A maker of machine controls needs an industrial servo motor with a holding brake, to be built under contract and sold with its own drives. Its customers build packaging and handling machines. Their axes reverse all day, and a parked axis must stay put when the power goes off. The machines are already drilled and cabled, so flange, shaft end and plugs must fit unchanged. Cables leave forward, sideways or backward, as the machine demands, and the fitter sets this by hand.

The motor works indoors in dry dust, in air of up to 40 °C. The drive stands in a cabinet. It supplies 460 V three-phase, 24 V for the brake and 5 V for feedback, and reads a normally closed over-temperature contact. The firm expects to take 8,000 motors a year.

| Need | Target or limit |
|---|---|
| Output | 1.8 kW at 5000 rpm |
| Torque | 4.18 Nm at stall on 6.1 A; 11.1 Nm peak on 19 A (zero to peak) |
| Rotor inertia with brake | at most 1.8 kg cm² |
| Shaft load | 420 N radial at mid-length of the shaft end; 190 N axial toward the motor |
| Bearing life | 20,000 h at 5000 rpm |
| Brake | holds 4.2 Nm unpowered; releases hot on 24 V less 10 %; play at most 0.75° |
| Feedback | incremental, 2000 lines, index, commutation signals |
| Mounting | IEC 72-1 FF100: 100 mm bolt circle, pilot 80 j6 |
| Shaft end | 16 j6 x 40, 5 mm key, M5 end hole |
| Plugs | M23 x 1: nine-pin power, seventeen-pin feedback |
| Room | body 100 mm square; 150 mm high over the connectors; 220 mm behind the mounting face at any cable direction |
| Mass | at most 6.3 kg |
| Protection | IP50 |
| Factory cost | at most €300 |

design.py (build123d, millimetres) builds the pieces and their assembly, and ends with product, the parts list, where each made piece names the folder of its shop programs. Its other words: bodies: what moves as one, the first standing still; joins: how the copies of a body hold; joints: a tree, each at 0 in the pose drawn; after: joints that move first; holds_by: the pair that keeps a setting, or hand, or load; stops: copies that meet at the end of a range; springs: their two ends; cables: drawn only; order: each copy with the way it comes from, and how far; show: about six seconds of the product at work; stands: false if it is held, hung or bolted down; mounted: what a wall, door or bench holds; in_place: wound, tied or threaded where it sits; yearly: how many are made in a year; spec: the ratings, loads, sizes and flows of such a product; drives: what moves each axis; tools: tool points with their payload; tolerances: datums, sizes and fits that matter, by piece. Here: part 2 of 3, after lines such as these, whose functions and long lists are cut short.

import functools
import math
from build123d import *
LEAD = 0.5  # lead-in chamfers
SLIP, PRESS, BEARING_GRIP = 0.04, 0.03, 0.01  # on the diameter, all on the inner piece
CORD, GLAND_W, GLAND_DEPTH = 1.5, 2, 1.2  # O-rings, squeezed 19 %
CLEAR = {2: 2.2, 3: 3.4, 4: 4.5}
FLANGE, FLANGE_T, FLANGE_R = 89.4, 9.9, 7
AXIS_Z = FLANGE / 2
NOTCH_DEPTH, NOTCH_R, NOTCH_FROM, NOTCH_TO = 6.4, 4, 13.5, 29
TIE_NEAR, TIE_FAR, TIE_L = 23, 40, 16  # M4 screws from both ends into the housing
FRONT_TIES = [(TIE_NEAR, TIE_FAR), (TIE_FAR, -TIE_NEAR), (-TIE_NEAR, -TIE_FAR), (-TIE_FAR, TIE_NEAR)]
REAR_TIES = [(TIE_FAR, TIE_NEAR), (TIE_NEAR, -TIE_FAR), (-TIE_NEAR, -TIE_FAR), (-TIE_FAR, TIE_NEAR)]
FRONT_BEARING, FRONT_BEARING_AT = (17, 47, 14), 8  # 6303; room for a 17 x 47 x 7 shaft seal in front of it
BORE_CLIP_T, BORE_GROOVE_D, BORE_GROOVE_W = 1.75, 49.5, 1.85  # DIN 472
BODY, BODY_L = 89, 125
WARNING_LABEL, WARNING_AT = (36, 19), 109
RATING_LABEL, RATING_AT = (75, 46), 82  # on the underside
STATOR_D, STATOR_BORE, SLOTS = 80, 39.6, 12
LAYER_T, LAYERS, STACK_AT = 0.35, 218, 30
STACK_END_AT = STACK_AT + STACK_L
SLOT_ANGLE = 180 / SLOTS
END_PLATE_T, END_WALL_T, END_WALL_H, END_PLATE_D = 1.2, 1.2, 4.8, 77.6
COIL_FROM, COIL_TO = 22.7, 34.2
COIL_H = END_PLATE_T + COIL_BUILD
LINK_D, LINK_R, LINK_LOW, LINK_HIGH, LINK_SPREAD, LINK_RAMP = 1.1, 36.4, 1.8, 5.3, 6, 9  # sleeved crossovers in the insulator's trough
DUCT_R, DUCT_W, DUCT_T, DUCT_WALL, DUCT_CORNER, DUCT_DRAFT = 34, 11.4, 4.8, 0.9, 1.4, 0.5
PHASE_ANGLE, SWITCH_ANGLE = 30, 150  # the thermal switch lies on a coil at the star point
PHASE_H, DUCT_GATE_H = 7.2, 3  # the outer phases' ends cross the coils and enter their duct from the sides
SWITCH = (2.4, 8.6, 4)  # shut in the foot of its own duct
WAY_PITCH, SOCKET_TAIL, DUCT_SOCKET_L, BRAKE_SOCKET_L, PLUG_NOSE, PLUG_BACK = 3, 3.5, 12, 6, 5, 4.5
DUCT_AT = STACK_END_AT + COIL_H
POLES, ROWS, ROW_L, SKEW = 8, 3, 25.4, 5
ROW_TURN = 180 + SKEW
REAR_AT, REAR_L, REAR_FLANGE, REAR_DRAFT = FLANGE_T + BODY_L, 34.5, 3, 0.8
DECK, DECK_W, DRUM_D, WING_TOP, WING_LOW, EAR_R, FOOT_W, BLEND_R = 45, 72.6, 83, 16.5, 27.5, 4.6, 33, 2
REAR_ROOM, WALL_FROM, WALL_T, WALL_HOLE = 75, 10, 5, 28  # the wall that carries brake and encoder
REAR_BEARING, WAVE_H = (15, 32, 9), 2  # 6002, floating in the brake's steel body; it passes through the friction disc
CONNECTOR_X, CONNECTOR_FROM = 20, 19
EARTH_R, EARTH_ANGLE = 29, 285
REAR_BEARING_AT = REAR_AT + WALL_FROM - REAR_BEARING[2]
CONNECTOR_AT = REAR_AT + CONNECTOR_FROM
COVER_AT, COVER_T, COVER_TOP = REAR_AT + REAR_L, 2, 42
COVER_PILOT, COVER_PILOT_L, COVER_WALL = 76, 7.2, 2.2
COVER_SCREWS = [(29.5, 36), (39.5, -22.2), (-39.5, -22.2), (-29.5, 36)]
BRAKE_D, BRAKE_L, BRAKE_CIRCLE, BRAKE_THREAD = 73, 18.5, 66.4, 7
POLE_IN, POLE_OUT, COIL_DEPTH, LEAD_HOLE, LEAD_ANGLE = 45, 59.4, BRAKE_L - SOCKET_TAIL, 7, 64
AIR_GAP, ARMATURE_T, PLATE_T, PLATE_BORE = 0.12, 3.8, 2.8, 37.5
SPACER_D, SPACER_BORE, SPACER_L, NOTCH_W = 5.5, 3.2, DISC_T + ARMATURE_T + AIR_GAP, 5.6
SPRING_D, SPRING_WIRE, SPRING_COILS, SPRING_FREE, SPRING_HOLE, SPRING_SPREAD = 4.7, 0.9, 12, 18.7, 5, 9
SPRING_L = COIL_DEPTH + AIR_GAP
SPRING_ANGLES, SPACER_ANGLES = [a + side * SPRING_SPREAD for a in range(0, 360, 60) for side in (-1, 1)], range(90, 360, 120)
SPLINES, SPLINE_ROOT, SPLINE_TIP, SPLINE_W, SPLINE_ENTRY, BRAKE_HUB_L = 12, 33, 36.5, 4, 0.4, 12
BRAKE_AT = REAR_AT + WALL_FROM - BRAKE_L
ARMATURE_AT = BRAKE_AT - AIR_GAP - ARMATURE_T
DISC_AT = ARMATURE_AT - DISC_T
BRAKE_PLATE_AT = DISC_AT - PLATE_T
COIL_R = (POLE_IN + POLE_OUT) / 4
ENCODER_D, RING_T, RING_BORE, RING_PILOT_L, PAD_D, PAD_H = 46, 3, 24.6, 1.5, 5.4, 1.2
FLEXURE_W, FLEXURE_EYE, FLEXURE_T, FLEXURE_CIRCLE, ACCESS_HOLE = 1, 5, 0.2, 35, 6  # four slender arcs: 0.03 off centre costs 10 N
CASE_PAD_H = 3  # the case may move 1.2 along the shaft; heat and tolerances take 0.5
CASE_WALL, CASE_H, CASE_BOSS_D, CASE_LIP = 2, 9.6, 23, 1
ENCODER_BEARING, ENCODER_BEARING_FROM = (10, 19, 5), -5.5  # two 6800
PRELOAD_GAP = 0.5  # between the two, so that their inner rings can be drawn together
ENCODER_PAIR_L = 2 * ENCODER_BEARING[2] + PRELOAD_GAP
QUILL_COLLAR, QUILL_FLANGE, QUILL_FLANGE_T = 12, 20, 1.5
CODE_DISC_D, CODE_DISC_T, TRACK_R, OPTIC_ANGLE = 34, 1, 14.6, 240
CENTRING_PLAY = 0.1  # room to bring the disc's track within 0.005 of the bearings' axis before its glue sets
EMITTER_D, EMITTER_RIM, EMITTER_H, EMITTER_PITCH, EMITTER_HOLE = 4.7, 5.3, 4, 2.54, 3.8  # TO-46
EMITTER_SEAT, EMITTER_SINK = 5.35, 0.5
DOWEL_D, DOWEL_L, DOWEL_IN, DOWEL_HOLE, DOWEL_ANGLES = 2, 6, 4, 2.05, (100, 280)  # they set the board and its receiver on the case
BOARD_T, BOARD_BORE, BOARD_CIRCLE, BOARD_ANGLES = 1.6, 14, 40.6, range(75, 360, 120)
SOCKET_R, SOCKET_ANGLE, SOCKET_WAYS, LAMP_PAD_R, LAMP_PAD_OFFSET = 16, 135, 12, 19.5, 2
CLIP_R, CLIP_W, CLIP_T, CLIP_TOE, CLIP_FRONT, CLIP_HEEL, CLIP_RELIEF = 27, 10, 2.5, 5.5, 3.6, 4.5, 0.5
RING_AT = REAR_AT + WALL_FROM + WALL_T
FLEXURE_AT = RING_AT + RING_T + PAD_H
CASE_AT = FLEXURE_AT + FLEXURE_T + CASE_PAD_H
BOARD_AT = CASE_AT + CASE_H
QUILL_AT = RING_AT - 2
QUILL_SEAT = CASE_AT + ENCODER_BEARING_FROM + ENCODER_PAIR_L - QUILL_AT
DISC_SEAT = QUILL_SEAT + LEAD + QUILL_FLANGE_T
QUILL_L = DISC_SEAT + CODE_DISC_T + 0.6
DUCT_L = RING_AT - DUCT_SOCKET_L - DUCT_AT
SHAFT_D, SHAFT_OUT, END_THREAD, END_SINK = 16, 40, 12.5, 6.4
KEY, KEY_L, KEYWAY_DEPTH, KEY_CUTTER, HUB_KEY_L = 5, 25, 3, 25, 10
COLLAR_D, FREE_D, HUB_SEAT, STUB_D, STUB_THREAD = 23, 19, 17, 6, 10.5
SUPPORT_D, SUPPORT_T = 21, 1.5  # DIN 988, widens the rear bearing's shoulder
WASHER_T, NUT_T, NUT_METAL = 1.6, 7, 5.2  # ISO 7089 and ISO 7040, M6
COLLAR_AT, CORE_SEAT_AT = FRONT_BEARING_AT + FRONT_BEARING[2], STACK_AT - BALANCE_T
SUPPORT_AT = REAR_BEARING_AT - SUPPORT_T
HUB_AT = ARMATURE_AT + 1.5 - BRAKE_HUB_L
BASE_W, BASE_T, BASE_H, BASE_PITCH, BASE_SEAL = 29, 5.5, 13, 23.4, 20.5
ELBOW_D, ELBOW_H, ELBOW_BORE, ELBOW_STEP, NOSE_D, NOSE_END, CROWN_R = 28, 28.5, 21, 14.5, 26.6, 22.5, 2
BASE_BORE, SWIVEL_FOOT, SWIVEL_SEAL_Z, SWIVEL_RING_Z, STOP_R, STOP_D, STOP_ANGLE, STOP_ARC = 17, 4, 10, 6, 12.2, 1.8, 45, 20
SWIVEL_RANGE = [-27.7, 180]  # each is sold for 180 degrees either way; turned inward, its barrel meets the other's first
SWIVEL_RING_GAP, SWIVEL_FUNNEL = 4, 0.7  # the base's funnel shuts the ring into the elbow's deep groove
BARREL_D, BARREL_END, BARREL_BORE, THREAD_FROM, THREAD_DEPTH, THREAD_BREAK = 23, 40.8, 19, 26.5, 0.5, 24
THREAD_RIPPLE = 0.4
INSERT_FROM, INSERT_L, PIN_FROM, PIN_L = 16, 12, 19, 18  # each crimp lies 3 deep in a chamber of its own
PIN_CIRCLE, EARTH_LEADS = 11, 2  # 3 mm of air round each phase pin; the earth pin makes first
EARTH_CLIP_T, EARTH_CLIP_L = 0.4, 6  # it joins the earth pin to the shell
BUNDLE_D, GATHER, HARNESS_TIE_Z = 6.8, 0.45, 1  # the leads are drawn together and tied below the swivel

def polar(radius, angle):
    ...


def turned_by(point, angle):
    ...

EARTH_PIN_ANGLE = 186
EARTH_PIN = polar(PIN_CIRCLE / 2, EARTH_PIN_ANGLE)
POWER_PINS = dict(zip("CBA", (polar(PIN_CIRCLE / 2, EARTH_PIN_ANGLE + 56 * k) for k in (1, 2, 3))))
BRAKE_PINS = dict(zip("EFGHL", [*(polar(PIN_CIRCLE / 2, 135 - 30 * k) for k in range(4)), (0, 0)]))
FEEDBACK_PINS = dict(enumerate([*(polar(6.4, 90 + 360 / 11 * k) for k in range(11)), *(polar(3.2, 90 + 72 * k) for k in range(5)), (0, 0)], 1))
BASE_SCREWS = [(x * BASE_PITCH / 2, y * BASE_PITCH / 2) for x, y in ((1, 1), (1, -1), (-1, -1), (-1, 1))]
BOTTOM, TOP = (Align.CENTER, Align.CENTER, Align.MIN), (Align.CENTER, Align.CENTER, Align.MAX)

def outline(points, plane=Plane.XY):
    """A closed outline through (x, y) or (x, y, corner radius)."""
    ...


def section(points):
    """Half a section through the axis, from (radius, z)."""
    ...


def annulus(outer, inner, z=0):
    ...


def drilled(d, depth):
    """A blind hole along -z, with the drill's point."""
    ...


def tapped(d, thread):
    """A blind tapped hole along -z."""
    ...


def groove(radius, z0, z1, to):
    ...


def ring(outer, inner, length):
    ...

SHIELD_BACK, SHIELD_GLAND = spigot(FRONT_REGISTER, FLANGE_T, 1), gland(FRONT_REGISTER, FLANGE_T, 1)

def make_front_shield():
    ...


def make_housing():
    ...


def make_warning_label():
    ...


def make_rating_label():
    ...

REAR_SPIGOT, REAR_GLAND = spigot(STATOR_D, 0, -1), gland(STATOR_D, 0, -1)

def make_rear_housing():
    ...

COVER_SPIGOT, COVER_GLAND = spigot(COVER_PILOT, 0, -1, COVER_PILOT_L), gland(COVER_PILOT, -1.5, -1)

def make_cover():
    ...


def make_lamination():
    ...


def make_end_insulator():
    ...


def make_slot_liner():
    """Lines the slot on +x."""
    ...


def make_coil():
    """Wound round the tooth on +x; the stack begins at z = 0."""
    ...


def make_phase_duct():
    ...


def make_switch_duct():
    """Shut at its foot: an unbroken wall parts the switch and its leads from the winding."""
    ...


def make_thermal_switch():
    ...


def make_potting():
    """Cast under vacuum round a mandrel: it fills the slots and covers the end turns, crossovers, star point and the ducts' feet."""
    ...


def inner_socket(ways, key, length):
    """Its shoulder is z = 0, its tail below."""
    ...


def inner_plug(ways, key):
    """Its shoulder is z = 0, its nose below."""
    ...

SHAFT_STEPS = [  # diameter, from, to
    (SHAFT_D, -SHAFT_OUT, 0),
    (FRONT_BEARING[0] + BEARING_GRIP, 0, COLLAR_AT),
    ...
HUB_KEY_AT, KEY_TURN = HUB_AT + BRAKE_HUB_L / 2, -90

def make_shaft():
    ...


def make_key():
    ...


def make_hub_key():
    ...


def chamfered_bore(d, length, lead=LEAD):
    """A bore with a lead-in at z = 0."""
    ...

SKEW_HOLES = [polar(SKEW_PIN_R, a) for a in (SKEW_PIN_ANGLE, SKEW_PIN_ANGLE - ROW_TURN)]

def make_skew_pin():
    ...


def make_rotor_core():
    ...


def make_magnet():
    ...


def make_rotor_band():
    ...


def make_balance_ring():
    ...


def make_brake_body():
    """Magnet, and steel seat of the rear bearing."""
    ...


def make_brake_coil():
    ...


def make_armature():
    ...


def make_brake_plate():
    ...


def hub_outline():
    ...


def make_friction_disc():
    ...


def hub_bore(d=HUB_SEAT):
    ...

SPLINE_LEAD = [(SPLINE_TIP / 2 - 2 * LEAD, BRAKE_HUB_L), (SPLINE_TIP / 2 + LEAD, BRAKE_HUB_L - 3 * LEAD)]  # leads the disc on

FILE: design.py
def make_brake_hub():
    with BuildPart() as part:
        extrude(hub_outline(), BRAKE_HUB_L)
        extrude(hub_bore(), BRAKE_HUB_L, mode=Mode.SUBTRACT)
        revolve(section([(0, 0), *chamfered_bore(HUB_SEAT, BRAKE_HUB_L), (0, BRAKE_HUB_L)]), Axis.Z, mode=Mode.SUBTRACT)
        revolve(section([*SPLINE_LEAD, (SPLINE_LEAD[1][0], BRAKE_HUB_L)]), Axis.Z, mode=Mode.SUBTRACT)
    return part.part


def make_spacer():
    return ring(SPACER_D, SPACER_BORE, SPACER_L)


def make_brake_spring():
    return ring(SPRING_D, SPRING_D - 2 * SPRING_WIRE, SPRING_L)


# ================================================================ encoder
@functools.cache
def mounting_ring_casting():
    with BuildPart() as part:
        revolve(section([(RING_BORE / 2 + 0.1, -RING_PILOT_L), (WALL_HOLE / 2 - 0.4, -RING_PILOT_L), (WALL_HOLE / 2 - 0.1, 0.3 - RING_PILOT_L), (WALL_HOLE / 2 - 0.08, 0), (ENCODER_D / 2, 0), (ENCODER_D / 2 - 0.12, RING_T), (RING_BORE / 2 + 0.2, RING_T), (RING_BORE / 2, 0)]), Axis.Z)
        with Locations((0, 0, RING_T)), PolarLocations(FLEXURE_CIRCLE / 2, 2):
            Cone(PAD_D / 2, PAD_D / 2 - 0.1, PAD_H, align=BOTTOM)
        with PolarLocations(FLEXURE_CIRCLE / 2, 2, 90):
            Cone(ACCESS_HOLE / 2, ACCESS_HOLE / 2 + 0.2, RING_T, align=BOTTOM, mode=Mode.SUBTRACT)
    return part.part


def make_mounting_ring():
    with BuildPart() as part:
        add(mounting_ring_casting())
        with PolarLocations(FLEXURE_CIRCLE / 2, 2):
            Hole(1)
    return part.part


def flexure_outline():
    with BuildSketch() as sketch:
        add(annulus(FLEXURE_CIRCLE + FLEXURE_W, FLEXURE_CIRCLE - FLEXURE_W))
        with PolarLocations(FLEXURE_CIRCLE / 2, 4):
            Circle(FLEXURE_EYE / 2)
        fillet([v for v in sketch.vertices() if min(abs(v.X), abs(v.Y)) > 1], 1)
    return sketch.sketch


def make_flexure():
    with BuildPart() as part:
        extrude(flexure_outline(), FLEXURE_T)
        with PolarLocations(FLEXURE_CIRCLE / 2, 4):
            Hole(CLEAR[2] / 2)
    return part.part


def clip_profile():
    back, belly = CLIP_HEEL + 1.5, CLIP_RELIEF - RING_T
    return section([(-CLIP_TOE, 0), (-CLIP_FRONT, 0, 0.3), (-CLIP_FRONT, belly, 0.4), (CLIP_HEEL - CLIP_RELIEF, belly), (CLIP_HEEL, -RING_T), (back, -RING_T), (back, CLIP_T, 1), (-CLIP_TOE, CLIP_T, 0.8)])


def make_ring_clip():
    """Its toe bears on the ring's rim, its heel stands on the wall; the origin is on the screw's axis, level with the toe."""
    with BuildPart() as part:
        extrude(clip_profile(), CLIP_W / 2, both=True)
        Hole(CLEAR[3] / 2)
    return part.part


CASE_BOSS_TO, CASE_SEAT_R = ENCODER_BEARING_FROM + ENCODER_PAIR_L, (ENCODER_BEARING[1] + SLIP / 2) / 2  # the outer rings are bonded in
CASE_BORE = [(CASE_SEAT_R + 0.3, CASE_BOSS_TO), (CASE_SEAT_R, CASE_BOSS_TO - 0.3), (CASE_SEAT_R, ENCODER_BEARING_FROM), (CASE_SEAT_R - CASE_LIP, ENCODER_BEARING_FROM), (CASE_SEAT_R - CASE_LIP, ENCODER_BEARING_FROM - 1.5)]
BOARD_THREAD = 5


@functools.cache
def encoder_case_casting():
    r, boss, seat, front = ENCODER_D / 2, CASE_BOSS_D / 2, ENCODER_BEARING[1] / 2 - 0.4, CASE_BORE[-1][1]
    with BuildPart() as part:
        revolve(section([(seat - CASE_LIP - 0.1, front), (boss - 0.1, front), (boss + 0.2, 0, 0.8), (r, 0), (r - 0.25, CASE_H), (r - CASE_WALL, CASE_H), (r - CASE_WALL - 0.4, CASE_WALL, 0.8), (boss + 0.2, CASE_WALL), (boss, CASE_BOSS_TO),
                         (seat + 0.15, CASE_BOSS_TO), (seat - 0.15, ENCODER_BEARING_FROM + 0.4), (seat - CASE_LIP, ENCODER_BEARING_FROM + 0.4)]), Axis.Z)
        with Locations(*[(*polar(BOARD_CIRCLE / 2, a), CASE_WALL) for a in (*BOARD_ANGLES, *DOWEL_ANGLES)]):
            Cone(2.5, 2.2, CASE_H - CASE_WALL, align=BOTTOM)
        with PolarLocations(FLEXURE_CIRCLE / 2, 2, 90):
            Cone(PAD_D / 2 - 0.2, PAD_D / 2, CASE_PAD_H, align=TOP)
    return part.part


def make_encoder_case():
    with BuildPart() as part:
        add(encoder_case_casting())
        revolve(section([(0, CASE_BOSS_TO), *CASE_BORE, (0, CASE_BORE[-1][1])]), Axis.Z, mode=Mode.SUBTRACT)
        with Locations(*[(*polar(BOARD_CIRCLE / 2, a), CASE_H) for a in BOARD_ANGLES]):
            add(tapped(2, BOARD_THREAD), mode=Mode.SUBTRACT)
        dowel_hole = revolve(drilled(DOWEL_D, DOWEL_IN + 1), Axis.Z, mode=Mode.PRIVATE)
        with Locations(*[(*polar(BOARD_CIRCLE / 2, a), CASE_H) for a in DOWEL_ANGLES]):
            add(dowel_hole, mode=Mode.SUBTRACT)
        with PolarLocations(FLEXURE_CIRCLE / 2, 2, 90):
            Hole(1, CASE_PAD_H + 1)
        with Locations((*polar(TRACK_R, OPTIC_ANGLE), CASE_WALL)):
            Hole(EMITTER_HOLE / 2, CASE_WALL + 1)
            Hole(EMITTER_SEAT / 2, EMITTER_SINK)
    return part.part


QUILL_SEAT_R, QUILL_DISC_R = (ENCODER_BEARING[0] - SLIP / 2) / 2, (QUILL_COLLAR - CENTRING_PLAY) / 2  # inner rings and disc are bonded on
QUILL_LINE = [(QUILL_SEAT_R - 0.3, 0), (QUILL_SEAT_R, 0.3), (QUILL_SEAT_R, QUILL_SEAT), (QUILL_COLLAR / 2, QUILL_SEAT), (QUILL_COLLAR / 2, QUILL_SEAT + LEAD), (QUILL_FLANGE / 2, QUILL_SEAT + LEAD),
              (QUILL_FLANGE / 2, DISC_SEAT), (QUILL_DISC_R, DISC_SEAT), (QUILL_DISC_R, QUILL_L - 0.3), (QUILL_DISC_R - 0.3, QUILL_L)]


def make_encoder_quill():
    with BuildPart() as part:
        revolve(section([*QUILL_LINE, *reversed(chamfered_bore(STUB_D, QUILL_L, 0.3))]), Axis.Z)
    return part.part


def make_code_disc():
    return ring(CODE_DISC_D, QUILL_COLLAR, CODE_DISC_T)


def make_emitter():
    with BuildPart() as part:
        revolve(section([(0, 0), (EMITTER_RIM / 2, 0), (EMITTER_RIM / 2, 0.3), (EMITTER_D / 2, 0.3), (EMITTER_D / 2, EMITTER_H, 1.5), (0, EMITTER_H)]), Axis.Z)
        with GridLocations(1, EMITTER_PITCH, 1, 2):
            Cylinder(0.25, CASE_WALL - EMITTER_SINK + 1, align=TOP)
    return part.part


def make_receiver():
    with BuildPart() as part:
        Box(5, 5, 1, align=TOP)
    return part.part


LAMP_PADS = [turned_by((LAMP_PAD_R, side * LAMP_PAD_OFFSET), OPTIC_ANGLE) for side in (1, -1)]


def make_encoder_board():
    with BuildPart() as part:
        extrude(annulus(ENCODER_D, BOARD_BORE), BOARD_T)
        with Locations(*[polar(BOARD_CIRCLE / 2, a) for a in BOARD_ANGLES]):
            Hole(CLEAR[2] / 2)
        with Locations(*[polar(BOARD_CIRCLE / 2, a) for a in DOWEL_ANGLES]):
            Hole(DOWEL_HOLE / 2)
    return part.part


def make_board_dowel():
    with BuildPart() as part:
        Cylinder(DOWEL_D / 2, DOWEL_L, align=BOTTOM)
        chamfer(part.edges().filter_by(GeomType.CIRCLE), 0.2)
    return part.part


def make_encoder_socket():
    """Side-entry header, its mouth toward +x."""
    with BuildPart() as part:
        Box(4.2, SOCKET_WAYS + 2, 2.9, align=BOTTOM)
        with Locations((1, 0, 0.5)):
            Box(4.2, SOCKET_WAYS + 0.6, 1.9, align=BOTTOM, mode=Mode.SUBTRACT)
    return part.part


def make_encoder_plug():
    with BuildPart() as part:
        with Locations((1.4, 0, 0.5)):
            Box(5, SOCKET_WAYS + 0.6, 1.9, align=BOTTOM)
        with Locations((3.4, 0, 0.1)):
            Box(1, SOCKET_WAYS + 2.8, 2.8, align=BOTTOM)
    return part.part


# ================================================================ connectors: origin on the deck, z up, mouth toward +y
MOUTH = Plane(origin=(0, 0, ELBOW_H), x_dir=(-1, 0, 0), z_dir=(0, 1, 0))


def make_connector_base():
    seat = ELBOW_BORE / 2
    with BuildPart() as part:
        with BuildSketch():
            RectangleRounded(BASE_W, BASE_W, 3)
        extrude(amount=BASE_H)
        revolve(section([(ELBOW_D / 2, BASE_H), (ELBOW_D / 2 + 4.5, BASE_T), (BASE_W, BASE_T), (BASE_W, BASE_H)]), Axis.Z, mode=Mode.SUBTRACT)
        with Locations(*[(x, y, BASE_T) for x, y in BASE_SCREWS]):
            Cylinder(3, BASE_H, align=BOTTOM, mode=Mode.SUBTRACT)
            Hole(1.6)
        revolve(section([(0, 0), (BASE_BORE / 2, 0), (BASE_BORE / 2, SWIVEL_FOOT - 0.5), (seat, SWIVEL_FOOT - 0.5), (seat, BASE_H - 2 * SWIVEL_FUNNEL), (seat + SWIVEL_FUNNEL, BASE_H), (0, BASE_H)]), Axis.Z, mode=Mode.SUBTRACT)
        revolve(groove(seat + 0.5, SWIVEL_RING_Z, SWIVEL_RING_Z + 0.9, 0), Axis.Z, mode=Mode.SUBTRACT)
        extrude(annulus(BASE_SEAL + CORD + GLAND_W, BASE_SEAL + CORD - GLAND_W), GLAND_DEPTH, mode=Mode.SUBTRACT)
        with BuildSketch(Plane.XY.offset(BASE_H)):
            SlotArc(CenterArc((0, 0), STOP_R, STOP_ANGLE - STOP_ARC / 2, STOP_ARC, mode=Mode.PRIVATE), STOP_D)
        extrude(amount=1.5)
    return part.part


def make_swivel_ring():
    with BuildPart() as part:
        extrude(annulus(ELBOW_BORE + 1, ELBOW_BORE - 0.9), 0.8)
        Box(ELBOW_BORE, SWIVEL_RING_GAP, 2, align=(Align.MIN, Align.CENTER, Align.CENTER), mode=Mode.SUBTRACT)
    return part.part


def knee(d, start, end):
    """Riser and barrel of one diameter, mitred."""
    with BuildPart() as part:
        with BuildLine(Plane.YZ) as path:
            Polyline((0, start), (0, ELBOW_H), (end, ELBOW_H))
        with BuildSketch(Plane.XY.offset(start)):
            Circle(d / 2)
        sweep(path=path.line, transition=Transition.RIGHT)
    return part.part


def make_connector_elbow():
    flat, tube = ELBOW_H + ELBOW_D / 2 - 0.7, (ELBOW_BORE - 0.06) / 2
    with BuildPart() as part:
        add(knee(ELBOW_D, BASE_H, ELBOW_STEP))
        chamfer(part.faces().sort_by(Axis.Z)[0].edges(), 0.6)
        revolve(section([(0, SWIVEL_FOOT), (tube - LEAD, SWIVEL_FOOT), (tube, SWIVEL_FOOT + LEAD), (tube, BASE_H), (0, BASE_H)]), Axis.Z)
        with Locations(MOUTH):
            add(revolve(section([(0, ELBOW_STEP), (ELBOW_D / 2, ELBOW_STEP), (NOSE_D / 2, NOSE_END, 1), (0, NOSE_END)]), Axis.Z, mode=Mode.PRIVATE))
        crown = [(4, flat), (-ELBOW_D / 2, flat, CROWN_R), (-ELBOW_D / 2, flat - 2 * CROWN_R), (-ELBOW_D, flat - 2 * CROWN_R), (-ELBOW_D, flat + 2), (4, flat + 2)]
        extrude(outline(crown, Plane.YZ), ELBOW_D / 2, both=True, mode=Mode.SUBTRACT)
        for y, d in ((1.3, 4.4), (-9.5, 2.6)):
            with Locations((0, y, flat)):
                Cone(d / 2, d / 2 - 0.4, 0.5, align=BOTTOM)
        add(knee(ELBOW_BORE, BASE_H + 2.5, NOSE_END + 1), mode=Mode.SUBTRACT)
        Cylinder(BASE_BORE / 2, BASE_H + 3, align=BOTTOM, mode=Mode.SUBTRACT)
        revolve(groove(ELBOW_BORE / 2 - 0.8, SWIVEL_SEAL_Z - 0.7, SWIVEL_SEAL_Z + 0.7, ELBOW_BORE), Axis.Z, mode=Mode.SUBTRACT)
        revolve(groove(ELBOW_BORE / 2 - 1, SWIVEL_RING_Z, SWIVEL_RING_Z + 0.9, ELBOW_BORE), Axis.Z, mode=Mode.SUBTRACT)
        with BuildSketch(Plane.XY.offset(BASE_H)):
            SlotArc(CenterArc((0, 0), STOP_R, -STOP_ANGLE - STOP_ARC / 2, SWIVEL_RANGE[1] + 2 * STOP_ANGLE + STOP_ARC, mode=Mode.PRIVATE), STOP_D + 0.06)
        extrude(amount=1.8, mode=Mode.SUBTRACT)
    return part.part


def barrel(turns):
    """The bright M23 x 1 barrel along z; four lanes break its thread for quick-lock plugs."""
    r, root = BARREL_D / 2, BARREL_D / 2 - THREAD_DEPTH
    thread = [(r - THREAD_RIPPLE * (k % 2), THREAD_FROM + k / 2) for k in range(2 * turns - 1)]
    with BuildPart() as part:
        revolve(section([(BARREL_BORE / 2 - 1, INSERT_FROM - 1), (ELBOW_BORE / 2, INSERT_FROM - 1), (ELBOW_BORE / 2, NOSE_END), (r + 0.2, NOSE_END), (r + 0.2, NOSE_END + 1.5), (root - 0.4, NOSE_END + 1.5), (root - 0.4, THREAD_FROM - 0.6),
                         *thread, (root, THREAD_FROM + turns), (root, BARREL_END - 0.4), (root - 0.4, BARREL_END), (BARREL_BORE / 2, BARREL_END), (BARREL_BORE / 2, INSERT_FROM), (BARREL_BORE / 2 - 1, INSERT_FROM)]), Axis.Z)
        lane = revolve(groove(root + 0.05, THREAD_FROM - 1, BARREL_END, BARREL_D), Axis.Z, THREAD_BREAK, mode=Mode.PRIVATE)
        with PolarLocations(0, 4, 45 - THREAD_BREAK / 2):
            add(lane, mode=Mode.SUBTRACT)
    return part.part


def make_feedback_barrel():
    return barrel(13)


def make_power_barrel():
    return barrel(9)


def insert(*groups):
    with BuildPart() as part:
        Cylinder(BARREL_BORE / 2, INSERT_L, align=BOTTOM)
        for d, pins in groups:
            with Locations(*pins):
                Hole(d / 2 + 0.3)
    return part.part


def make_feedback_insert():
    return insert((1, FEEDBACK_PINS.values()))


def make_earth_clip():
    """A leaf in a slit of the insert, from the earth pin's crimp to the barrel."""
    with BuildPart() as part:
        with Locations(Rot(Z=EARTH_PIN_ANGLE)), Locations((BARREL_BORE / 2, 0, PIN_FROM - INSERT_FROM)):
            Box((BARREL_BORE - PIN_CIRCLE) / 2 - 1.28, EARTH_CLIP_T, EARTH_CLIP_L, align=(Align.MAX, Align.CENTER, Align.MIN))
    return part.part


def make_power_insert():
    with BuildPart() as part:
        add(insert((2, [EARTH_PIN, *POWER_PINS.values()]), (1, BRAKE_PINS.values())))
        add(make_earth_clip(), mode=Mode.SUBTRACT)
    return part.part


def pin(d, length=PIN_L):
    """A crimp contact: barrel in the insert, pin in the mouth."""
    shoulder = INSERT_FROM + INSERT_L - PIN_FROM
    with BuildPart() as part:
        revolve(section([(0, 0), (d / 2 + 0.3, 0), (d / 2 + 0.3, shoulder), (d / 2, shoulder), (d / 2, length - 0.6), (d / 4, length), (0, length)]), Axis.Z)
    return part.part


def make_harness_tie():
    with BuildPart() as part:
        extrude(annulus(BUNDLE_D + 2, BUNDLE_D), 2.5)
        with Locations((BUNDLE_D / 2 + 0.5, 0)):
            Box(3.5, 4.5, 2.5, align=(Align.MIN, Align.CENTER, Align.MIN))
    return part.part


LUG_T, LUG_REACH, LUG_BARREL = 0.8, 11, 3.4


def make_earth_lug():
    with BuildPart() as part:
        with BuildSketch():
            Circle(4)
            Rectangle(3, LUG_REACH - 2, align=(Align.CENTER, Align.MIN))
            Circle(2.15, mode=Mode.SUBTRACT)
        extrude(amount=LUG_T)
        with BuildSketch(Plane.XZ.offset(-LUG_REACH)):
            with Locations((0, LUG_BARREL / 2)):
                Circle(LUG_BARREL / 2)
        extrude(amount=5)
    return part.part


# ================================================================ standard parts
def screw(d, length, head_d, head_h, crown, socket=None, point=0, slot=0):
    """Bears on z = 0, the shank toward -z; a hexagon socket, or else a cross recess, which a slot may cross."""
    tip = [(0.1 * d, -length), (d / 2, point - length)] if point else [(0.38 * d, -length), (d / 2, 0.12 * d - length)]
    with BuildPart() as part:
        revolve(section([(0, -length), *tip, (d / 2, 0), (head_d / 2, 0), (head_d / 2, head_h, crown), (0, head_h)]), Axis.Z)
        with BuildSketch(Plane.XY.offset(head_h)):
            if socket:
                RegularPolygon(socket / 2, 6, major_radius=False)
            else:
                Rectangle(0.52 * head_d, 0.13 * head_d)
                Rectangle(0.13 * head_d, 0.52 * head_d)
        extrude(amount=-0.55 * head_h, mode=Mode.SUBTRACT)
        if slot:
            with Locations((0, 0, head_h)):
                Box(head_d, slot, 0.35 * head_h, align=TOP, mode=Mode.SUBTRACT)
    return part.part


def make_encoder_nut():
    with BuildPart() as part:
        with BuildSketch():
            RegularPolygon(5, 6, major_radius=False)
        extrude(amount=NUT_T)
        revolve(section([(STUB_D / 2, 0), (5, 0), (6, 0.8), (6, NUT_METAL - 0.8), (5, NUT_METAL), (4.7, NUT_METAL), (4, NUT_T), (STUB_D / 2, NUT_T)]), Axis.Z, mode=Mode.INTERSECT)
    return part.part


def o_ring(bore, cord=CORD):
    with BuildPart() as part:
        Torus((bore + cord) / 2, cord / 2)
    return part.part


def race(outer, inner, width, outside):
    """A bearing ring, its corners broken on the side that is seated."""
    with BuildPart() as part:
        extrude(annulus(outer, inner), width)
        chamfer(part.edges().filter_by(GeomType.CIRCLE).group_by(SortBy.RADIUS)[-1 if outside else 0], 0.3)
    return part.part


def ball_bearing(bore, outer, width):
    """Outer ring; balls, cage and shields as one; inner ring."""
    pitch, ball = (outer + bore) / 2, 0.3 * (outer - bore)
    with BuildPart() as middle:
        extrude(annulus(pitch + 0.7 * ball, pitch - 0.6 * ball, 0.3), width - 0.6)
        with Locations((0, 0, width / 2)):
            Torus(pitch / 2, ball / 2)
    rings = []
    for blank in (race(outer, pitch + 0.7 * ball, width, True), race(pitch - 0.6 * ball - 0.1, bore, width, False)):
        with BuildPart() as part:
            add(blank)
            with Locations((0, 0, width / 2)):
                Torus(pitch / 2, ball / 2 + 0.01, mode=Mode.SUBTRACT)
        rings.append(part.part)
    return rings[0], middle.part, rings[1]


def circlip(outer, inner, thickness, eye_r, eye_d, gap):
    with BuildPart() as part:
        with BuildSketch():
            add(annulus(outer, inner))
            Polygon((0, 0), polar(outer, -gap), polar(outer, gap), align=None, mode=Mode.SUBTRACT)
            with Locations(polar(eye_r, gap + 2), polar(eye_r, -gap - 2)):
                Circle(eye_d)
                Circle(eye_d / 2, mode=Mode.SUBTRACT)
        extrude(amount=thickness)
    return part.part


def make_wave_spring():
    strip = 0.41
    swing = (WAVE_H + 0.2 - strip) / 2
    with BuildPart() as part:
        rims = [Edge.make_spline([(*polar(r, a), swing * (1 + math.cos(math.radians(3 * a))) - 0.1) for a in range(0, 360, 15)], periodic=True) for r in (12.4, 15.75)]
        add(Solid.extrude(Face.make_surface_from_curves(*rims), (0, 0, strip)))
    return part.part


# ================================================================ places
def at(depth, angle=0, xy=(0, 0), flip=False):
    """On the shaft's axis, so far behind the mounting face; flip turns z toward the load."""
    return Pos(Z=AXIS_Z) * Plane.XZ.offset(depth).location * Rot(Z=angle) * Pos(*xy) * Rot(X=180 * flip)


def on_deck(side):
    """side -1: feedback, 1: power."""
    return Pos(side * CONNECTOR_X, -CONNECTOR_AT, AXIS_Z + DECK)


def in_mouth(side, along=0, xy=(0, 0)):
    return on_deck(side) * MOUTH.location * Pos(*xy, along)


def spot(x, up, depth):
    return Vector(x, -depth, AXIS_Z + up)


def gland_at(origin, ring_groove):
    return at(origin + (ring_groove[1] + ring_groove[2]) / 2)


if __name__ == "__main__":
    tie_screw, deck_screw, cover_screw = screw(4, TIE_L, 7, 4, 0.4, socket=3), screw(3, 10, 5.6, 2.4, 1.3), screw(3.5, 9.5, 6.6, 2.9, 1.4, point=2.8, slot=1)
    plate_screw, brake_screw, earth_screw = screw(3, 16, 5.7, 1.65, 1.4, socket=2), screw(3, 10, 5.5, 3, 0.3, socket=2.5), screw(4, 6, 8, 3.1, 1.7)
    flexure_screw, board_screw = screw(2, 4, 4, 1.6, 0.9), screw(2, 5, 4, 1.6, 0.9)
    lamination, liner, coil, insulator = make_lamination(), make_slot_liner(), make_coil(), make_end_insulator()
    core, magnet, balance_ring, skew_pin, dowel = make_rotor_core(), make_magnet(), make_balance_ring(), make_skew_pin(), make_board_dowel()
    spring, spacer, clip, warning = make_brake_spring(), make_spacer(), make_ring_clip(), make_warning_label()
    base, elbow, swivel_ring, base_seal, swivel_seal = make_connector_base(), make_connector_elbow(), make_swivel_ring(), o_ring(BASE_SEAL), o_ring(ELBOW_BORE - 1.6, 1)
    small_pin, large_pin, harness_tie = pin(1), pin(2), make_harness_tie()
    small_outer, small_inner = race(19, 13, 5, True), race(12.9, 10, 5, False)
    small_bearings = [at(CASE_AT + ENCODER_BEARING_FROM + k * (ENCODER_BEARING[2] + PRELOAD_GAP)) for k in range(2)]
    front_bearing, rear_bearing, sides = ball_bearing(*FRONT_BEARING), ball_bearing(*REAR_BEARING), (-1, 1)
    assembly = Compound(children=[
        at(FLANGE_T) * make_housing(),  # Housing-1
        at(0) * make_front_shield(),  # Front shield-1
        at(REAR_AT) * make_rear_housing(),  # Rear housing-1
        at(COVER_AT) * make_cover(),  # Cover-1
        *[at(NOTCH_DEPTH, 0, xy, True) * tie_screw for xy in FRONT_TIES],  # Tie screw
        *[at(REAR_AT + REAR_FLANGE, 0, xy) * tie_screw for xy in REAR_TIES],  # Tie screw
        *[at(COVER_AT + COVER_T, 0, xy) * cover_screw for xy in COVER_SCREWS],  # Cover screw
        gland_at(0, SHIELD_GLAND) * o_ring(2 * SHIELD_GLAND[0]),  # Front seal-1
        gland_at(REAR_AT, REAR_GLAND) * o_ring(2 * REAR_GLAND[0]),  # Rear seal-1
        gland_at(COVER_AT, COVER_GLAND) * o_ring(2 * COVER_GLAND[0]),  # Cover seal-1
        *[at(WARNING_AT, 0, (side * BODY / 2, 0)) * Rot(Y=side * 90) * warning for side in sides],  # Warning label
        at(RATING_AT, -90, (BODY / 2, 0)) * Rot(Y=90) * make_rating_label(),  # Rating label-1
        *[at(STACK_AT + k * LAYER_T) * lamination for k in range(LAYERS)],  # Lamination
        *[place * insulator for place in (at(STACK_AT, flip=True), at(STACK_END_AT))],  # End insulator

        *[at(STACK_AT - END_PLATE_T, SLOT_ANGLE * (2 * k + 1)) * liner for k in range(SLOTS)],  # Slot liner
        *[at(STACK_AT, 2 * SLOT_ANGLE * k) * coil for k in range(SLOTS)],  # Coil
        at(DUCT_AT, PHASE_ANGLE, (DUCT_R, 0)) * make_phase_duct(),  # Phase duct-1
        at(DUCT_AT + DUCT_L, PHASE_ANGLE, (DUCT_R, 0)) * inner_socket(3, 1, DUCT_SOCKET_L),  # Phase socket-1
        at(RING_AT, PHASE_ANGLE, (DUCT_R, 0)) * inner_plug(3, 1),  # Phase plug-1
        at(DUCT_AT, SWITCH_ANGLE, (DUCT_R, 0)) * make_switch_duct(),  # Switch duct-1
        at(DUCT_AT + DUCT_WALL, SWITCH_ANGLE, (DUCT_R, 0)) * make_thermal_switch(),  # Thermal switch-1
        at(DUCT_AT + DUCT_L, SWITCH_ANGLE, (DUCT_R, 0)) * inner_socket(3, -1, DUCT_SOCKET_L),  # Switch socket-1
        at(RING_AT, SWITCH_ANGLE, (DUCT_R, 0)) * inner_plug(3, -1),  # Switch plug-1
        at(STACK_AT) * make_potting(),  # Potting-1
        at(0, KEY_TURN) * make_shaft(),  # Shaft-1
        at(-SHAFT_OUT, KEY_TURN, (0, SHAFT_D / 2 - KEYWAY_DEPTH)) * make_key(),  # Key-1
        *[at(STACK_AT + row * ROW_L, row * ROW_TURN) * core for row in range(ROWS)],  # Rotor core
        *[at(STACK_AT + row * ROW_L, row * ROW_TURN, SKEW_HOLES[1]) * skew_pin for row in range(1, ROWS)],  # Skew pin
        *[at(STACK_AT + row * ROW_L, row * SKEW + 360 / POLES * k) * magnet for row in range(ROWS) for k in range(POLES)],  # Magnet
        at(STACK_AT) * make_rotor_band(),  # Rotor band-1
        *[at(depth) * balance_ring for depth in (CORE_SEAT_AT, STACK_AT + ROWS * ROW_L)],  # Balance ring
        at(FRONT_BEARING_AT) * front_bearing[0],  # Front bearing outer ring-1
        at(FRONT_BEARING_AT) * front_bearing[1],  # Front bearing cage and shields-1
        at(FRONT_BEARING_AT) * front_bearing[2],  # Front bearing inner ring-1
        at(FRONT_BEARING_AT - BORE_CLIP_T, 155) * circlip(BORE_GROOVE_D, 41.5, BORE_CLIP_T, 20.6, 2.5, 18),  # Bore circlip-1
        at(REAR_BEARING_AT) * rear_bearing[0],  # Rear bearing outer ring-1
        at(REAR_BEARING_AT) * rear_bearing[1],  # Rear bearing cage and shields-1
        at(REAR_BEARING_AT) * rear_bearing[2],  # Rear bearing inner ring-1
        at(REAR_BEARING_AT + REAR_BEARING[2]) * make_wave_spring(),  # Wave spring-1
        at(BRAKE_AT) * make_brake_body(),  # Brake body-1
        at(BRAKE_AT) * make_brake_coil(),  # Brake coil-1
        at(BRAKE_AT + BRAKE_L, LEAD_ANGLE, (COIL_R, 0)) * inner_socket(2, 1, BRAKE_SOCKET_L),  # Brake socket-1
        at(BRAKE_AT + BRAKE_L + BRAKE_SOCKET_L, LEAD_ANGLE, (COIL_R, 0)) * inner_plug(2, 1),  # Brake plug-1
        *[at(BRAKE_AT - AIR_GAP, a, (BRAKE_CIRCLE / 2, 0)) * spring for a in SPRING_ANGLES],  # Brake spring
        at(ARMATURE_AT) * make_armature(),  # Armature-1
        at(DISC_AT) * make_friction_disc(),  # Friction disc-1
        at(BRAKE_PLATE_AT) * make_brake_plate(),  # Brake plate-1
        *[at(DISC_AT, a, (BRAKE_CIRCLE / 2, 0)) * spacer for a in SPACER_ANGLES],  # Spacer
        *[at(BRAKE_PLATE_AT, a, (BRAKE_CIRCLE / 2, 0), True) * plate_screw for a in SPACER_ANGLES],  # Plate screw
        *[at(RING_AT, a, (BRAKE_CIRCLE / 2, 0)) * brake_screw for a in SPACER_ANGLES],  # Brake screw
        at(HUB_KEY_AT, KEY_TURN, (0, HUB_SEAT / 2 - KEYWAY_DEPTH)) * make_hub_key(),  # Hub key-1
        at(HUB_AT, KEY_TURN) * make_brake_hub(),  # Brake hub-1
        at(SUPPORT_AT) * ring(SUPPORT_D, REAR_BEARING[0] + SLIP, SUPPORT_T),  # Support ring-1
        at(RING_AT) * make_mounting_ring(),  # Mounting ring-1
        *[at(RING_AT + RING_T, a, (CLIP_R, 0)) * clip for a in (0, 180)],  # Ring clip
        *[at(RING_AT + RING_T + CLIP_T, a, (CLIP_R, 0)) * deck_screw for a in (0, 180)],  # Clip screw
        at(FLEXURE_AT) * make_flexure(),  # Flexure-1
        *[at(FLEXURE_AT + FLEXURE_T, a, (FLEXURE_CIRCLE / 2, 0)) * flexure_screw for a in (0, 180)],  # Flexure screw
        *[at(FLEXURE_AT, a, (FLEXURE_CIRCLE / 2, 0), True) * flexure_screw for a in (90, 270)],  # Flexure screw
        at(CASE_AT) * make_encoder_case(),  # Encoder case-1
        *[place * small_outer for place in small_bearings],  # Encoder bearing outer ring
        *[place * small_inner for place in small_bearings],  # Encoder bearing inner ring
        at(QUILL_AT) * make_encoder_quill(),  # Encoder quill-1
        at(QUILL_AT + DISC_SEAT) * make_code_disc(),  # Code disc-1
        at(CASE_AT + CASE_WALL - EMITTER_SINK, OPTIC_ANGLE, (TRACK_R, 0)) * make_emitter(),  # Emitter-1
        *[at(BOARD_AT - DOWEL_IN, a, (BOARD_CIRCLE / 2, 0)) * dowel for a in DOWEL_ANGLES],  # Board dowel
        at(BOARD_AT) * make_encoder_board(),  # Encoder board-1
        at(BOARD_AT, OPTIC_ANGLE, (TRACK_R, 0)) * make_receiver(),  # Receiver-1
        at(BOARD_AT + BOARD_T, SOCKET_ANGLE, (SOCKET_R, 0)) * make_encoder_socket(),  # Encoder socket-1
        at(BOARD_AT + BOARD_T, SOCKET_ANGLE, (SOCKET_R, 0)) * make_encoder_plug(),  # Encoder plug-1
        *[at(BOARD_AT + BOARD_T, a, (BOARD_CIRCLE / 2, 0)) * board_screw for a in BOARD_ANGLES],  # Board screw
        at(QUILL_AT + QUILL_L) * ring(12, 6.4, WASHER_T),  # Encoder washer-1
        at(QUILL_AT + QUILL_L + WASHER_T) * make_encoder_nut(),  # Encoder nut-1
        at(RING_AT, EARTH_ANGLE, (EARTH_R, 0)) * make_earth_lug(),  # Earth lug-1
        at(RING_AT + LUG_T, EARTH_ANGLE, (EARTH_R, 0)) * ring(8, 4.3, 0.5),  # Earth washer-1
        at(RING_AT + LUG_T + 0.5, EARTH_ANGLE, (EARTH_R, 0)) * earth_screw,  # Earth screw-1
        *[on_deck(side) * Rot(Z=STOP_ANGLE * (1 - side)) * base for side in sides],  # Connector base
        *[on_deck(side) * Pos(Z=GLAND_DEPTH - CORD / 2) * base_seal for side in sides],  # Base seal
        *[on_deck(side) * Pos(x, y, BASE_T) * deck_screw for side in sides for x, y in BASE_SCREWS],  # Connector screw
        *[on_deck(side) * Pos(Z=SWIVEL_SEAL_Z) * swivel_seal for side in sides],  # Swivel seal
        *[on_deck(side) * Pos(Z=SWIVEL_RING_Z + 0.05) * swivel_ring for side in sides],  # Swivel ring
        *[on_deck(side) * Pos(Z=HARNESS_TIE_Z) * harness_tie for side in sides],  # Harness tie
        *[on_deck(side) * elbow for side in sides],  # Connector elbow
        in_mouth(-1) * make_feedback_barrel(),  # Feedback barrel-1
        in_mouth(1) * make_power_barrel(),  # Power barrel-1
        in_mouth(-1, INSERT_FROM) * make_feedback_insert(),  # Feedback insert-1
        in_mouth(1, INSERT_FROM) * make_power_insert(),  # Power insert-1
        in_mouth(1, INSERT_FROM) * make_earth_clip(),  # Earth clip-1
        *[in_mouth(-1, PIN_FROM, xy) * small_pin for xy in FEEDBACK_PINS.values()],  # Signal pin
        *[in_mouth(1, PIN_FROM, xy) * small_pin for xy in BRAKE_PINS.values()],  # Signal pin
        *[in_mouth(1, PIN_FROM, xy) * large_pin for xy in POWER_PINS.values()],  # Power pin
        in_mouth(1, PIN_FROM, EARTH_PIN) * pin(2, PIN_L + EARTH_LEADS),  # Earth pin-1
    ])


# ================================================================ wiring
def laid(points, radius, bodies=()):
    """A way through corners that are rounded with one radius; its first points lie on the bodies named, the rest on the frame."""
    legs = [(b - a).normalized() for a, b in zip(points, points[1:])]
    marks = [(points[0], legs[0])]
    for corner, before, after in zip(points[1:], legs, legs[1:]):
        reach = radius * math.tan(math.radians(before.get_angle(after)) / 2)
        marks += [(corner - before * reach, before), (corner + after * reach, after)]
    marks.append((points[-1], legs[-1]))
    return [[bodies[k] if k < len(bodies) else "frame", list(p), list(v)] for k, (p, v) in enumerate(marks)]


def in_bundle(side, pin_xy, up):
    return spot(side * CONNECTOR_X - GATHER * pin_xy[0], up, CONNECTOR_AT + GATHER * pin_xy[1])


def lead(d, colour, side, pin_xy, down_to, onward):
    """From a contact, out of its chamber, round the knee and down through the swivel and the tie."""
    up = DECK + ELBOW_H + pin_xy[1]
    chamber = [spot(side * CONNECTOR_X - pin_xy[0], up, CONNECTOR_AT - along) for along in (PIN_FROM, INSERT_FROM - 1)]
    points = [*chamber, in_bundle(side, pin_xy, up), in_bundle(side, pin_xy, down_to), *onward]
    return {"d": d, "finish": f"{colour} plastic", "through": laid(points, 3.2 * d, ["power elbow" if side > 0 else "feedback elbow"] * 5)}


def in_duct(angle, way, depth):
    return spot(*turned_by((DUCT_R, way * WAY_PITCH), angle), depth)


def by_stack(radius, angle, height):
    return spot(*polar(radius, angle), STACK_END_AT + height)


TAIL_AT, PLUG_BACK_AT, HARNESS_AT = DUCT_AT + DUCT_L - SOCKET_TAIL, RING_AT + PLUG_BACK, COVER_AT - COVER_PILOT_L - 1.6
PHASE_TOOTH = round(PHASE_ANGLE / (2 * SLOT_ANGLE))
PHASE_BOWS = {"A": (13, 18), "B": (18, 19), "C": (18, 26)}  # the leads swing inward and back, which is their slack for plugging and swivelling


def link(first, second, spread, height):
    """The sleeved wire runs on from one tooth to the start of another. Crossovers all sink alike, so they lie one above the other and never meet."""
    start, end = 2 * SLOT_ANGLE * first + spread, 2 * SLOT_ANGLE * second - LINK_SPREAD
    bow = LINK_R - COIL_TO / math.cos(math.radians(LINK_SPREAD))

    def curve(angle):
        ramp = max(0, 1 - min(angle - start, end - angle) / LINK_RAMP)
        return by_stack(LINK_R - bow * ramp**2, angle, height + (LINK_LOW - height) * (angle - start) / (end - start))

    stretches = second - first
    angles = [start, *(start + LINK_RAMP + (end - start - 2 * LINK_RAMP) * k / stretches for k in range(stretches + 1)), end]
    return {"d": LINK_D, "finish": "white plastic", "through": [["frame", list(curve(a)), list((curve(a + 0.01) - curve(a - 0.01)).normalized())] for a in angles]}


def star_link(tooth):
    """Joins the starts of two coils side by side, round the outside of the first one's cheek."""
    start, end = 2 * SLOT_ANGLE * tooth - LINK_SPREAD, 2 * SLOT_ANGLE * (tooth + 1) - LINK_SPREAD
    corners = [(COIL_TO, start - LINK_SPREAD / 2), (LINK_R, start + LINK_SPREAD / 3), (LINK_R + 0.3, (start + end) / 2), (LINK_R, end - LINK_RAMP), (COIL_TO, end - LINK_SPREAD / 2)]
    return {"d": LINK_D, "finish": "white plastic", "through": laid([by_stack(r, a, LINK_LOW) for r, a in corners], 3.2 * LINK_D)}


def phase_end(way):
    """The sleeved end of a phase's last coil goes up the duct to its contact, with no joint on the way."""
    points = [in_duct(PHASE_ANGLE, way, STACK_END_AT + (PHASE_H if way else COIL_H - 0.1)), in_duct(PHASE_ANGLE, way, TAIL_AT)]
    if way:
        points = [by_stack(DUCT_R - 0.2, PHASE_ANGLE + way * 2 * SLOT_ANGLE, COIL_H - 0.1), by_stack(DUCT_R + 1, PHASE_ANGLE + way * 20, PHASE_H), *points]
    return {"d": LINK_D, "finish": "white plastic", "through": laid(points, 3.2 * LINK_D)}


def phase_lead(name, way, colour):
    return lead(1.8, colour, 1, POWER_PINS[name], DECK - 15, [spot(*PHASE_BOWS[name], HARNESS_AT), *(in_duct(PHASE_ANGLE, way, depth) for depth in (HARNESS_AT, PLUG_BACK_AT))])


def switch_end(way):
    return {"d": 1, "finish": "blue plastic", "through": laid([in_duct(SWITCH_ANGLE, way, depth) for depth in (DUCT_AT + DUCT_WALL + SWITCH[2] + 1, TAIL_AT)], 0)}


def switch_lead(number, way):
    return lead(0.9, "blue", -1, FEEDBACK_PINS[number], DECK - 5, [in_duct(SWITCH_ANGLE, way, depth) for depth in (HARNESS_AT + way - 1, PLUG_BACK_AT)])


def encoder_lead(number, way, colour):
    across, level = way - (SOCKET_WAYS + 1) / 2, BOARD_AT + BOARD_T + 1.5
    plug, outside = (turned_by((r, across), SOCKET_ANGLE) for r in (SOCKET_R + 3.9, ENCODER_D / 2 + 2.2))
    return lead(0.8, colour, -1, FEEDBACK_PINS[number], DECK - 3, [spot(*outside, CASE_AT), spot(*outside, level), spot(*plug, level)])


def brake_lead(name, way, colour):
    end = turned_by((COIL_R, way * WAY_PITCH / 2), LEAD_ANGLE)
    return lead(1.2, colour, 1, BRAKE_PINS[name], DECK - 4, [spot(*end, HARNESS_AT), spot(*end, BRAKE_AT + BRAKE_L + BRAKE_SOCKET_L + PLUG_BACK)])


EARTH_WAY = [(28.5, 36, 5), (27.5, 20, 6.5), (32.5, 2, 7.5), (32.5, -25, 7)]  # radius, angle, height over the wall: the longest lead, so the last to part


def earth_lead():
    lug = [spot(*turned_by((EARTH_R, LUG_REACH + out), EARTH_ANGLE), RING_AT + LUG_BARREL / 2) for out in (2.5, 0)]
    return lead(1.8, "#7fb92d", 1, EARTH_PIN, DECK - 12, [*(spot(*polar(r, a), RING_AT + h) for r, a, h in EARTH_WAY), *lug])


def emitter_lead(side, pad, colour):
    start, outside = turned_by((TRACK_R, side * EMITTER_PITCH / 2), OPTIC_ANGLE), turned_by((ENCODER_D / 2 + 2, side * LAMP_PAD_OFFSET), OPTIC_ANGLE)
    over = BOARD_AT + BOARD_T + 1.5
    return {"d": 0.6, "finish": f"{colour} plastic", "through": laid([spot(*start, CASE_AT - 1), spot(*outside, CASE_AT - 1), spot(*outside, over), spot(*pad, BOARD_AT + BOARD_T + 0.3)], 2.1)}


ENCODER_WAYS = [(1, "black"), (2, "white"), (3, "red"), (4, "#e08a8a"), (5, "green"), (6, "#a5d6a7"), (9, "grey"), (10, "#5d4037"), (15, "#4fa3e0"), (16, "yellow"), (17, "orange")]


def copies(piece, count, first=1):
    return [f"{piece}-{k}" for k in range(first, first + count)]


def made(folder, material, finish, **more):
    return {"folder": folder, "material": material, "finish": finish, **more}


def bought(name, material, finish, grams, **more):
    return {"bought": name, "material": material, "finish": finish, "grams": grams, **more}


def stock_o_ring(root, cord=CORD):
    """The next whole size below the groove's root: it is drawn as stretched on."""
    return f"ORING {math.floor(root)}x{cord}"


def put(names, way, travel, **more):
    return {"put": [names] if isinstance(names, str) else names, "from": list(way), "travel": travel, **more}


def limits(drawn, nominal, z, microns):
    """A round seat's band, from its limits about the nominal size."""
    return {"at": [drawn / 2, 0, z], "size": [round(nominal + limit / 1000 - drawn, 3) for limit in microns]}


def shaft_seat(step, microns):
    d, z0, z1 = SHAFT_STEPS[step]
    return limits(d, round(d), (z0 + z1) / 2, microns)


J6_END, K6_BEARINGS, R5_CORES, R6_HUB, P7_BEARING = (-3, 8), (1, 12), (28, 37), (23, 34), (-42, -17)  # ISO 286, in microns
SHRINK_BORE, SHRINK_STACK = (-15, 6), (54, 146)  # housing and laminations, in microns
BLACK, SEAL = "#10151d paint", {"material": "rubber FKM", "finish": "black rubber"}
FRONT, BEHIND, ABOVE = (0, 1, 0), (0, -1, 0), (0, 0, 1)
AXIS_POINT = [0, -FRONT_BEARING_AT, AXIS_Z]
HOT_RUNNING = "FKM seals, polyurea grease, to 150 C"
FRONT_BEARING_NAME = f"deep groove ball bearing 6303-2RS C4, 17 x 47 x 14, {HOT_RUNNING}"  # both rings sit tight; C4 keeps some clearance in the cold
REAR_BEARING_NAME = f"deep groove ball bearing 6002-2RZ C3, 15 x 32 x 9, non-contact {HOT_RUNNING}"  # no rubbing lip warms the encoder
ENCODER_BEARING_NAME = f"deep groove ball bearing 6800-2RZ, 10 x 19 x 5, non-contact {HOT_RUNNING}"
RECEPTACLE, POWER_INSERT = "M23 rotatable angled receptacle, 630 V", "M23 insert with earthing leaf, 9 ways, 630 V"
INNER_WAYS = {"Phase": "3 ways, coding A, 630 V 8 A", "Switch": "3 ways, coding B, 630 V 8 A", "Brake": "2 ways, coding A, 630 V 8 A"}
LAMINATIONS, MAGNETS, COILS, LINERS = copies("Lamination", LAYERS), copies("Magnet", ROWS * POLES), copies("Coil", SLOTS), copies("Slot liner", SLOTS)
FEEDBACK_CONTACTS = copies("Signal pin", len(FEEDBACK_PINS))
POWER_CONTACTS = copies("Signal pin", len(BRAKE_PINS), len(FEEDBACK_PINS) + 1) + copies("Power pin", len(POWER_PINS)) + ["Earth pin-1"]
ENCODER_BEARINGS = [[f"Encoder bearing outer ring-{k}", f"Encoder bearing inner ring-{k}"] for k in (1, 2)]


def outward(angle):
    x, up = polar(1, angle)
    return x, 0, up


def connector_steps(k, name, insert_parts, contacts):
    """Base and screws first, so that a straight driver reaches all four. The elbow is wired on the bench and carries its ring and seal;
    its plugs go down through base and deck, and the ring shuts in the base's funnel and springs into the base's groove."""
    return [
        put(f"Base seal-{k}", ABOVE, 10),
        put(f"Connector base-{k}", ABOVE, 15),
        put(copies("Connector screw", 4, 4 * k - 3), ABOVE, 25),
        {"put": [f"Harness tie-{k}"], "in_place": "tied"},  # it comes on the harness
        {"group": f"{name} elbow", "steps": [
            {"put": [f"Connector elbow-{k}"]},
            put(f"Swivel seal-{k}", (0, 0, -1), 10),
            put(f"Swivel ring-{k}", (0, 0, -1), 6),
            put(f"{name.title()} barrel-1", FRONT, 15),
            put(insert_parts, FRONT, 30),
            put(contacts, FRONT, 30),
        ]},
        put(f"@{name} elbow", ABOVE, 20),
    ]


product = {
    "name": "Low-inertia AC servo motor with holding brake, 1.8 kW",
    "yearly": 8000,
    "pieces": {
        "Housing": made("housing", "aluminium 6063-T6", BLACK),
        "Front shield": made("front_shield", "aluminium A380", BLACK),
        "Rear housing": made("rear_housing", "aluminium A380", BLACK),
        "Cover": made("cover", "aluminium A380", BLACK),
        "Warning label": made("warning_label", "PET", "white plastic"),
        "Rating label": made("rating_label", "PET", "light grey plastic"),
        "Lamination": made("lamination", "electrical steel M270-35A", "steel"),
        "End insulator": made("end_insulator", "PPS-GF40", "black plastic"),
        "Slot liner": made("slot_liner", "PPSU", "#efe6cf plastic"),
        "Phase duct": made("phase_duct", "PPS-GF40", "black plastic"),
        "Switch duct": made("switch_duct", "PPS-GF40", "black plastic"),
        "Shaft": made("shaft", "alloy steel 42CrMo4", "steel"),
        "Rotor core": made("rotor_core", "sintered steel", "steel"),
        "Balance ring": made("balance_ring", "brass C360", "brass"),
        "Brake body": made("brake_body", "mild steel S235", "zinc steel"),
        "Armature": made("armature", "steel DC01", "blackened steel"),
        "Brake plate": made("brake_plate", "steel DC01", "blackened steel"),
        "Friction disc": made("friction_disc", "bakelite", "#6b5a45 plastic"),  # resin-bonded brake lining, friction 0.35 at least
        "Brake hub": made("brake_hub", "sintered steel", "steel"),
        "Spacer": made("spacer", "stainless steel 303", "stainless steel"),
        "Brake spring": made("brake_spring", "stainless steel 304", "stainless steel"),  # hard-drawn spring wire, which keeps its force to 250 C
        "Mounting ring": made("mounting_ring", "aluminium A380", "aluminium"),
        "Ring clip": made("ring_clip", "aluminium 6061-T6", "aluminium"),
        "Flexure": made("flexure", "stainless spring steel 301", "stainless steel"),
        "Encoder case": made("encoder_case", "aluminium A380", "aluminium"),
        "Encoder quill": made("encoder_quill", "brass C360", "brass"),
        "Encoder board": made("encoder_board", "FR4", "green"),
        "Coil": bought("enamelled copper winding wire 0.71, grade 2, class 200, 52 turns, 460 V", "copper", "copper", 35),
        "Potting": bought("ceramic-filled epoxy potting resin, class H", "epoxy resin", "#7d8a94 plastic", 200),
        "Thermal switch": bought("bimetal thermal switch 155 C, normally closed, 24 V 1 A", "steel", "#c9b458 plastic", 0.4),
        "Magnet": bought("NdFeB N38UH segment magnet 25.4 x 10.8 x 4", "NdFeB", "nickel", 7.7),
        "Skew pin": bought("spring pin ISO 8752 2.5 x 8", "spring steel", "blackened steel", 0.2),
        "Rotor band": bought("aramid banding cord in epoxy", "aramid", "#d9b13b plastic", 3),
        "Key": bought("parallel key DIN 6885 B 5 x 5 x 25", "steel C45", "steel", 4.9),
        "Hub key": bought("parallel key DIN 6885 A 5 x 5 x 10", "steel C45", "steel", 1.8),
        "Front bearing outer ring": bought(FRONT_BEARING_NAME, "bearing steel 100Cr6", "steel", 52),
        "Front bearing cage and shields": bought(FRONT_BEARING_NAME, "steel", "black rubber", 34),
        "Front bearing inner ring": bought(FRONT_BEARING_NAME, "bearing steel 100Cr6", "steel", 29),
        "Rear bearing outer ring": bought(REAR_BEARING_NAME, "bearing steel 100Cr6", "steel", 14),
        "Rear bearing cage and shields": bought(REAR_BEARING_NAME, "steel", "black rubber", 7),
        "Rear bearing inner ring": bought(REAR_BEARING_NAME, "bearing steel 100Cr6", "steel", 9),
        "Encoder bearing outer ring": bought(ENCODER_BEARING_NAME, "bearing steel 100Cr6", "steel", 3.6),
        "Encoder bearing inner ring": bought(ENCODER_BEARING_NAME, "bearing steel 100Cr6", "steel", 1.9),
        "Bore circlip": bought("circlip DIN 472 47 x 1.75", "spring steel", "blackened steel", 7, flexible=True),
        "Support ring": bought("supporting ring DIN 988 S 15 x 21 x 1.5", "spring steel", "steel", 2),
        "Wave spring": bought("single-turn wave spring 31.5 x 24.8 x 0.41, 3.8 free, 89 N at 2", "spring steel", "blackened steel", 1, flexible=True),
        "Brake coil": bought("potted brake coil 24 V 14 W, 900 turns of 0.28 enamelled wire, class 180", "copper", "copper", 92),
        "Code disc": bought("glass code disc 34 x 12 x 1, 2000 lines, index and three 8-pole commutation tracks", "glass", "clear", 2),
        "Emitter": bought("collimated infrared LED 850 nm 20 mA, TO-46, to 125 C", "steel", "gold", 0.3),
        "Receiver": bought("phased-array photodiode sensor chip 5 V 10 mA, QFN32 5 x 5, to 125 C", "epoxy resin", "black plastic", 0.1),
        "Encoder socket": bought("side-entry board socket, 12 ways, pitch 1, 50 V 1 A, to 125 C", "PPS-GF40", "#f1ead6 plastic", 0.2),
        "Encoder plug": bought("keyed crimp plug, 12 ways, pitch 1, 50 V 1 A, to 125 C", "PPS-GF40", "white plastic", 0.2),
        **{f"{name} {half}": bought(f"keyed crimp {half}, pitch 3, {ways}, to 150 C", "PPS-GF40", "#f1ead6 plastic", 0.8) for name, ways in INNER_WAYS.items() for half in ("socket", "plug")},
        "Earth lug": bought("ring terminal M4, 1 mm2", "copper", "tin", 0.8),
        "Harness tie": bought("heat-resistant cable tie 2.5 x 100", "PA6", "white plastic", 0.1),
        "Earth washer": bought("toothed lock washer DIN 6797 A 4.3", "spring steel", "zinc steel", 0.1),
        "Connector base": bought(f"{RECEPTACLE}: flange", "zinc", BLACK, 35),
        "Connector elbow": bought(f"{RECEPTACLE}: elbow", "zinc", BLACK, 71),
        "Feedback barrel": bought(f"{RECEPTACLE}: threaded barrel, signal", "zinc", "nickel", 17),
        "Power barrel": bought(f"{RECEPTACLE}: threaded barrel, power", "zinc", "nickel", 17),
        "Swivel ring": bought("plain circlip for bores, 21 x 0.8", "spring steel", "steel", 0.2, flexible=True),
        "Feedback insert": bought("M23 insert, 17 ways", "PBT-GF30 V0", "#2f6b46 plastic", 4),
        "Power insert": bought(POWER_INSERT, "PBT-GF30 V0", "#d9722b plastic", 4),
        "Earth clip": bought(POWER_INSERT, "phosphor bronze", "tin", 0.06),
        "Signal pin": bought("crimp contact pin 1 mm, 7 A", "brass C360", "gold", 0.2),
        "Power pin": bought("crimp contact pin 2 mm, 630 V 30 A", "brass C360", "gold", 0.6),
        "Earth pin": bought("leading crimp contact pin 2 mm, 630 V 30 A", "brass C360", "gold", 0.7),
        "Front seal": {"bought": stock_o_ring(2 * SHIELD_GLAND[0]), **SEAL},
        "Rear seal": {"bought": stock_o_ring(2 * REAR_GLAND[0]), **SEAL},
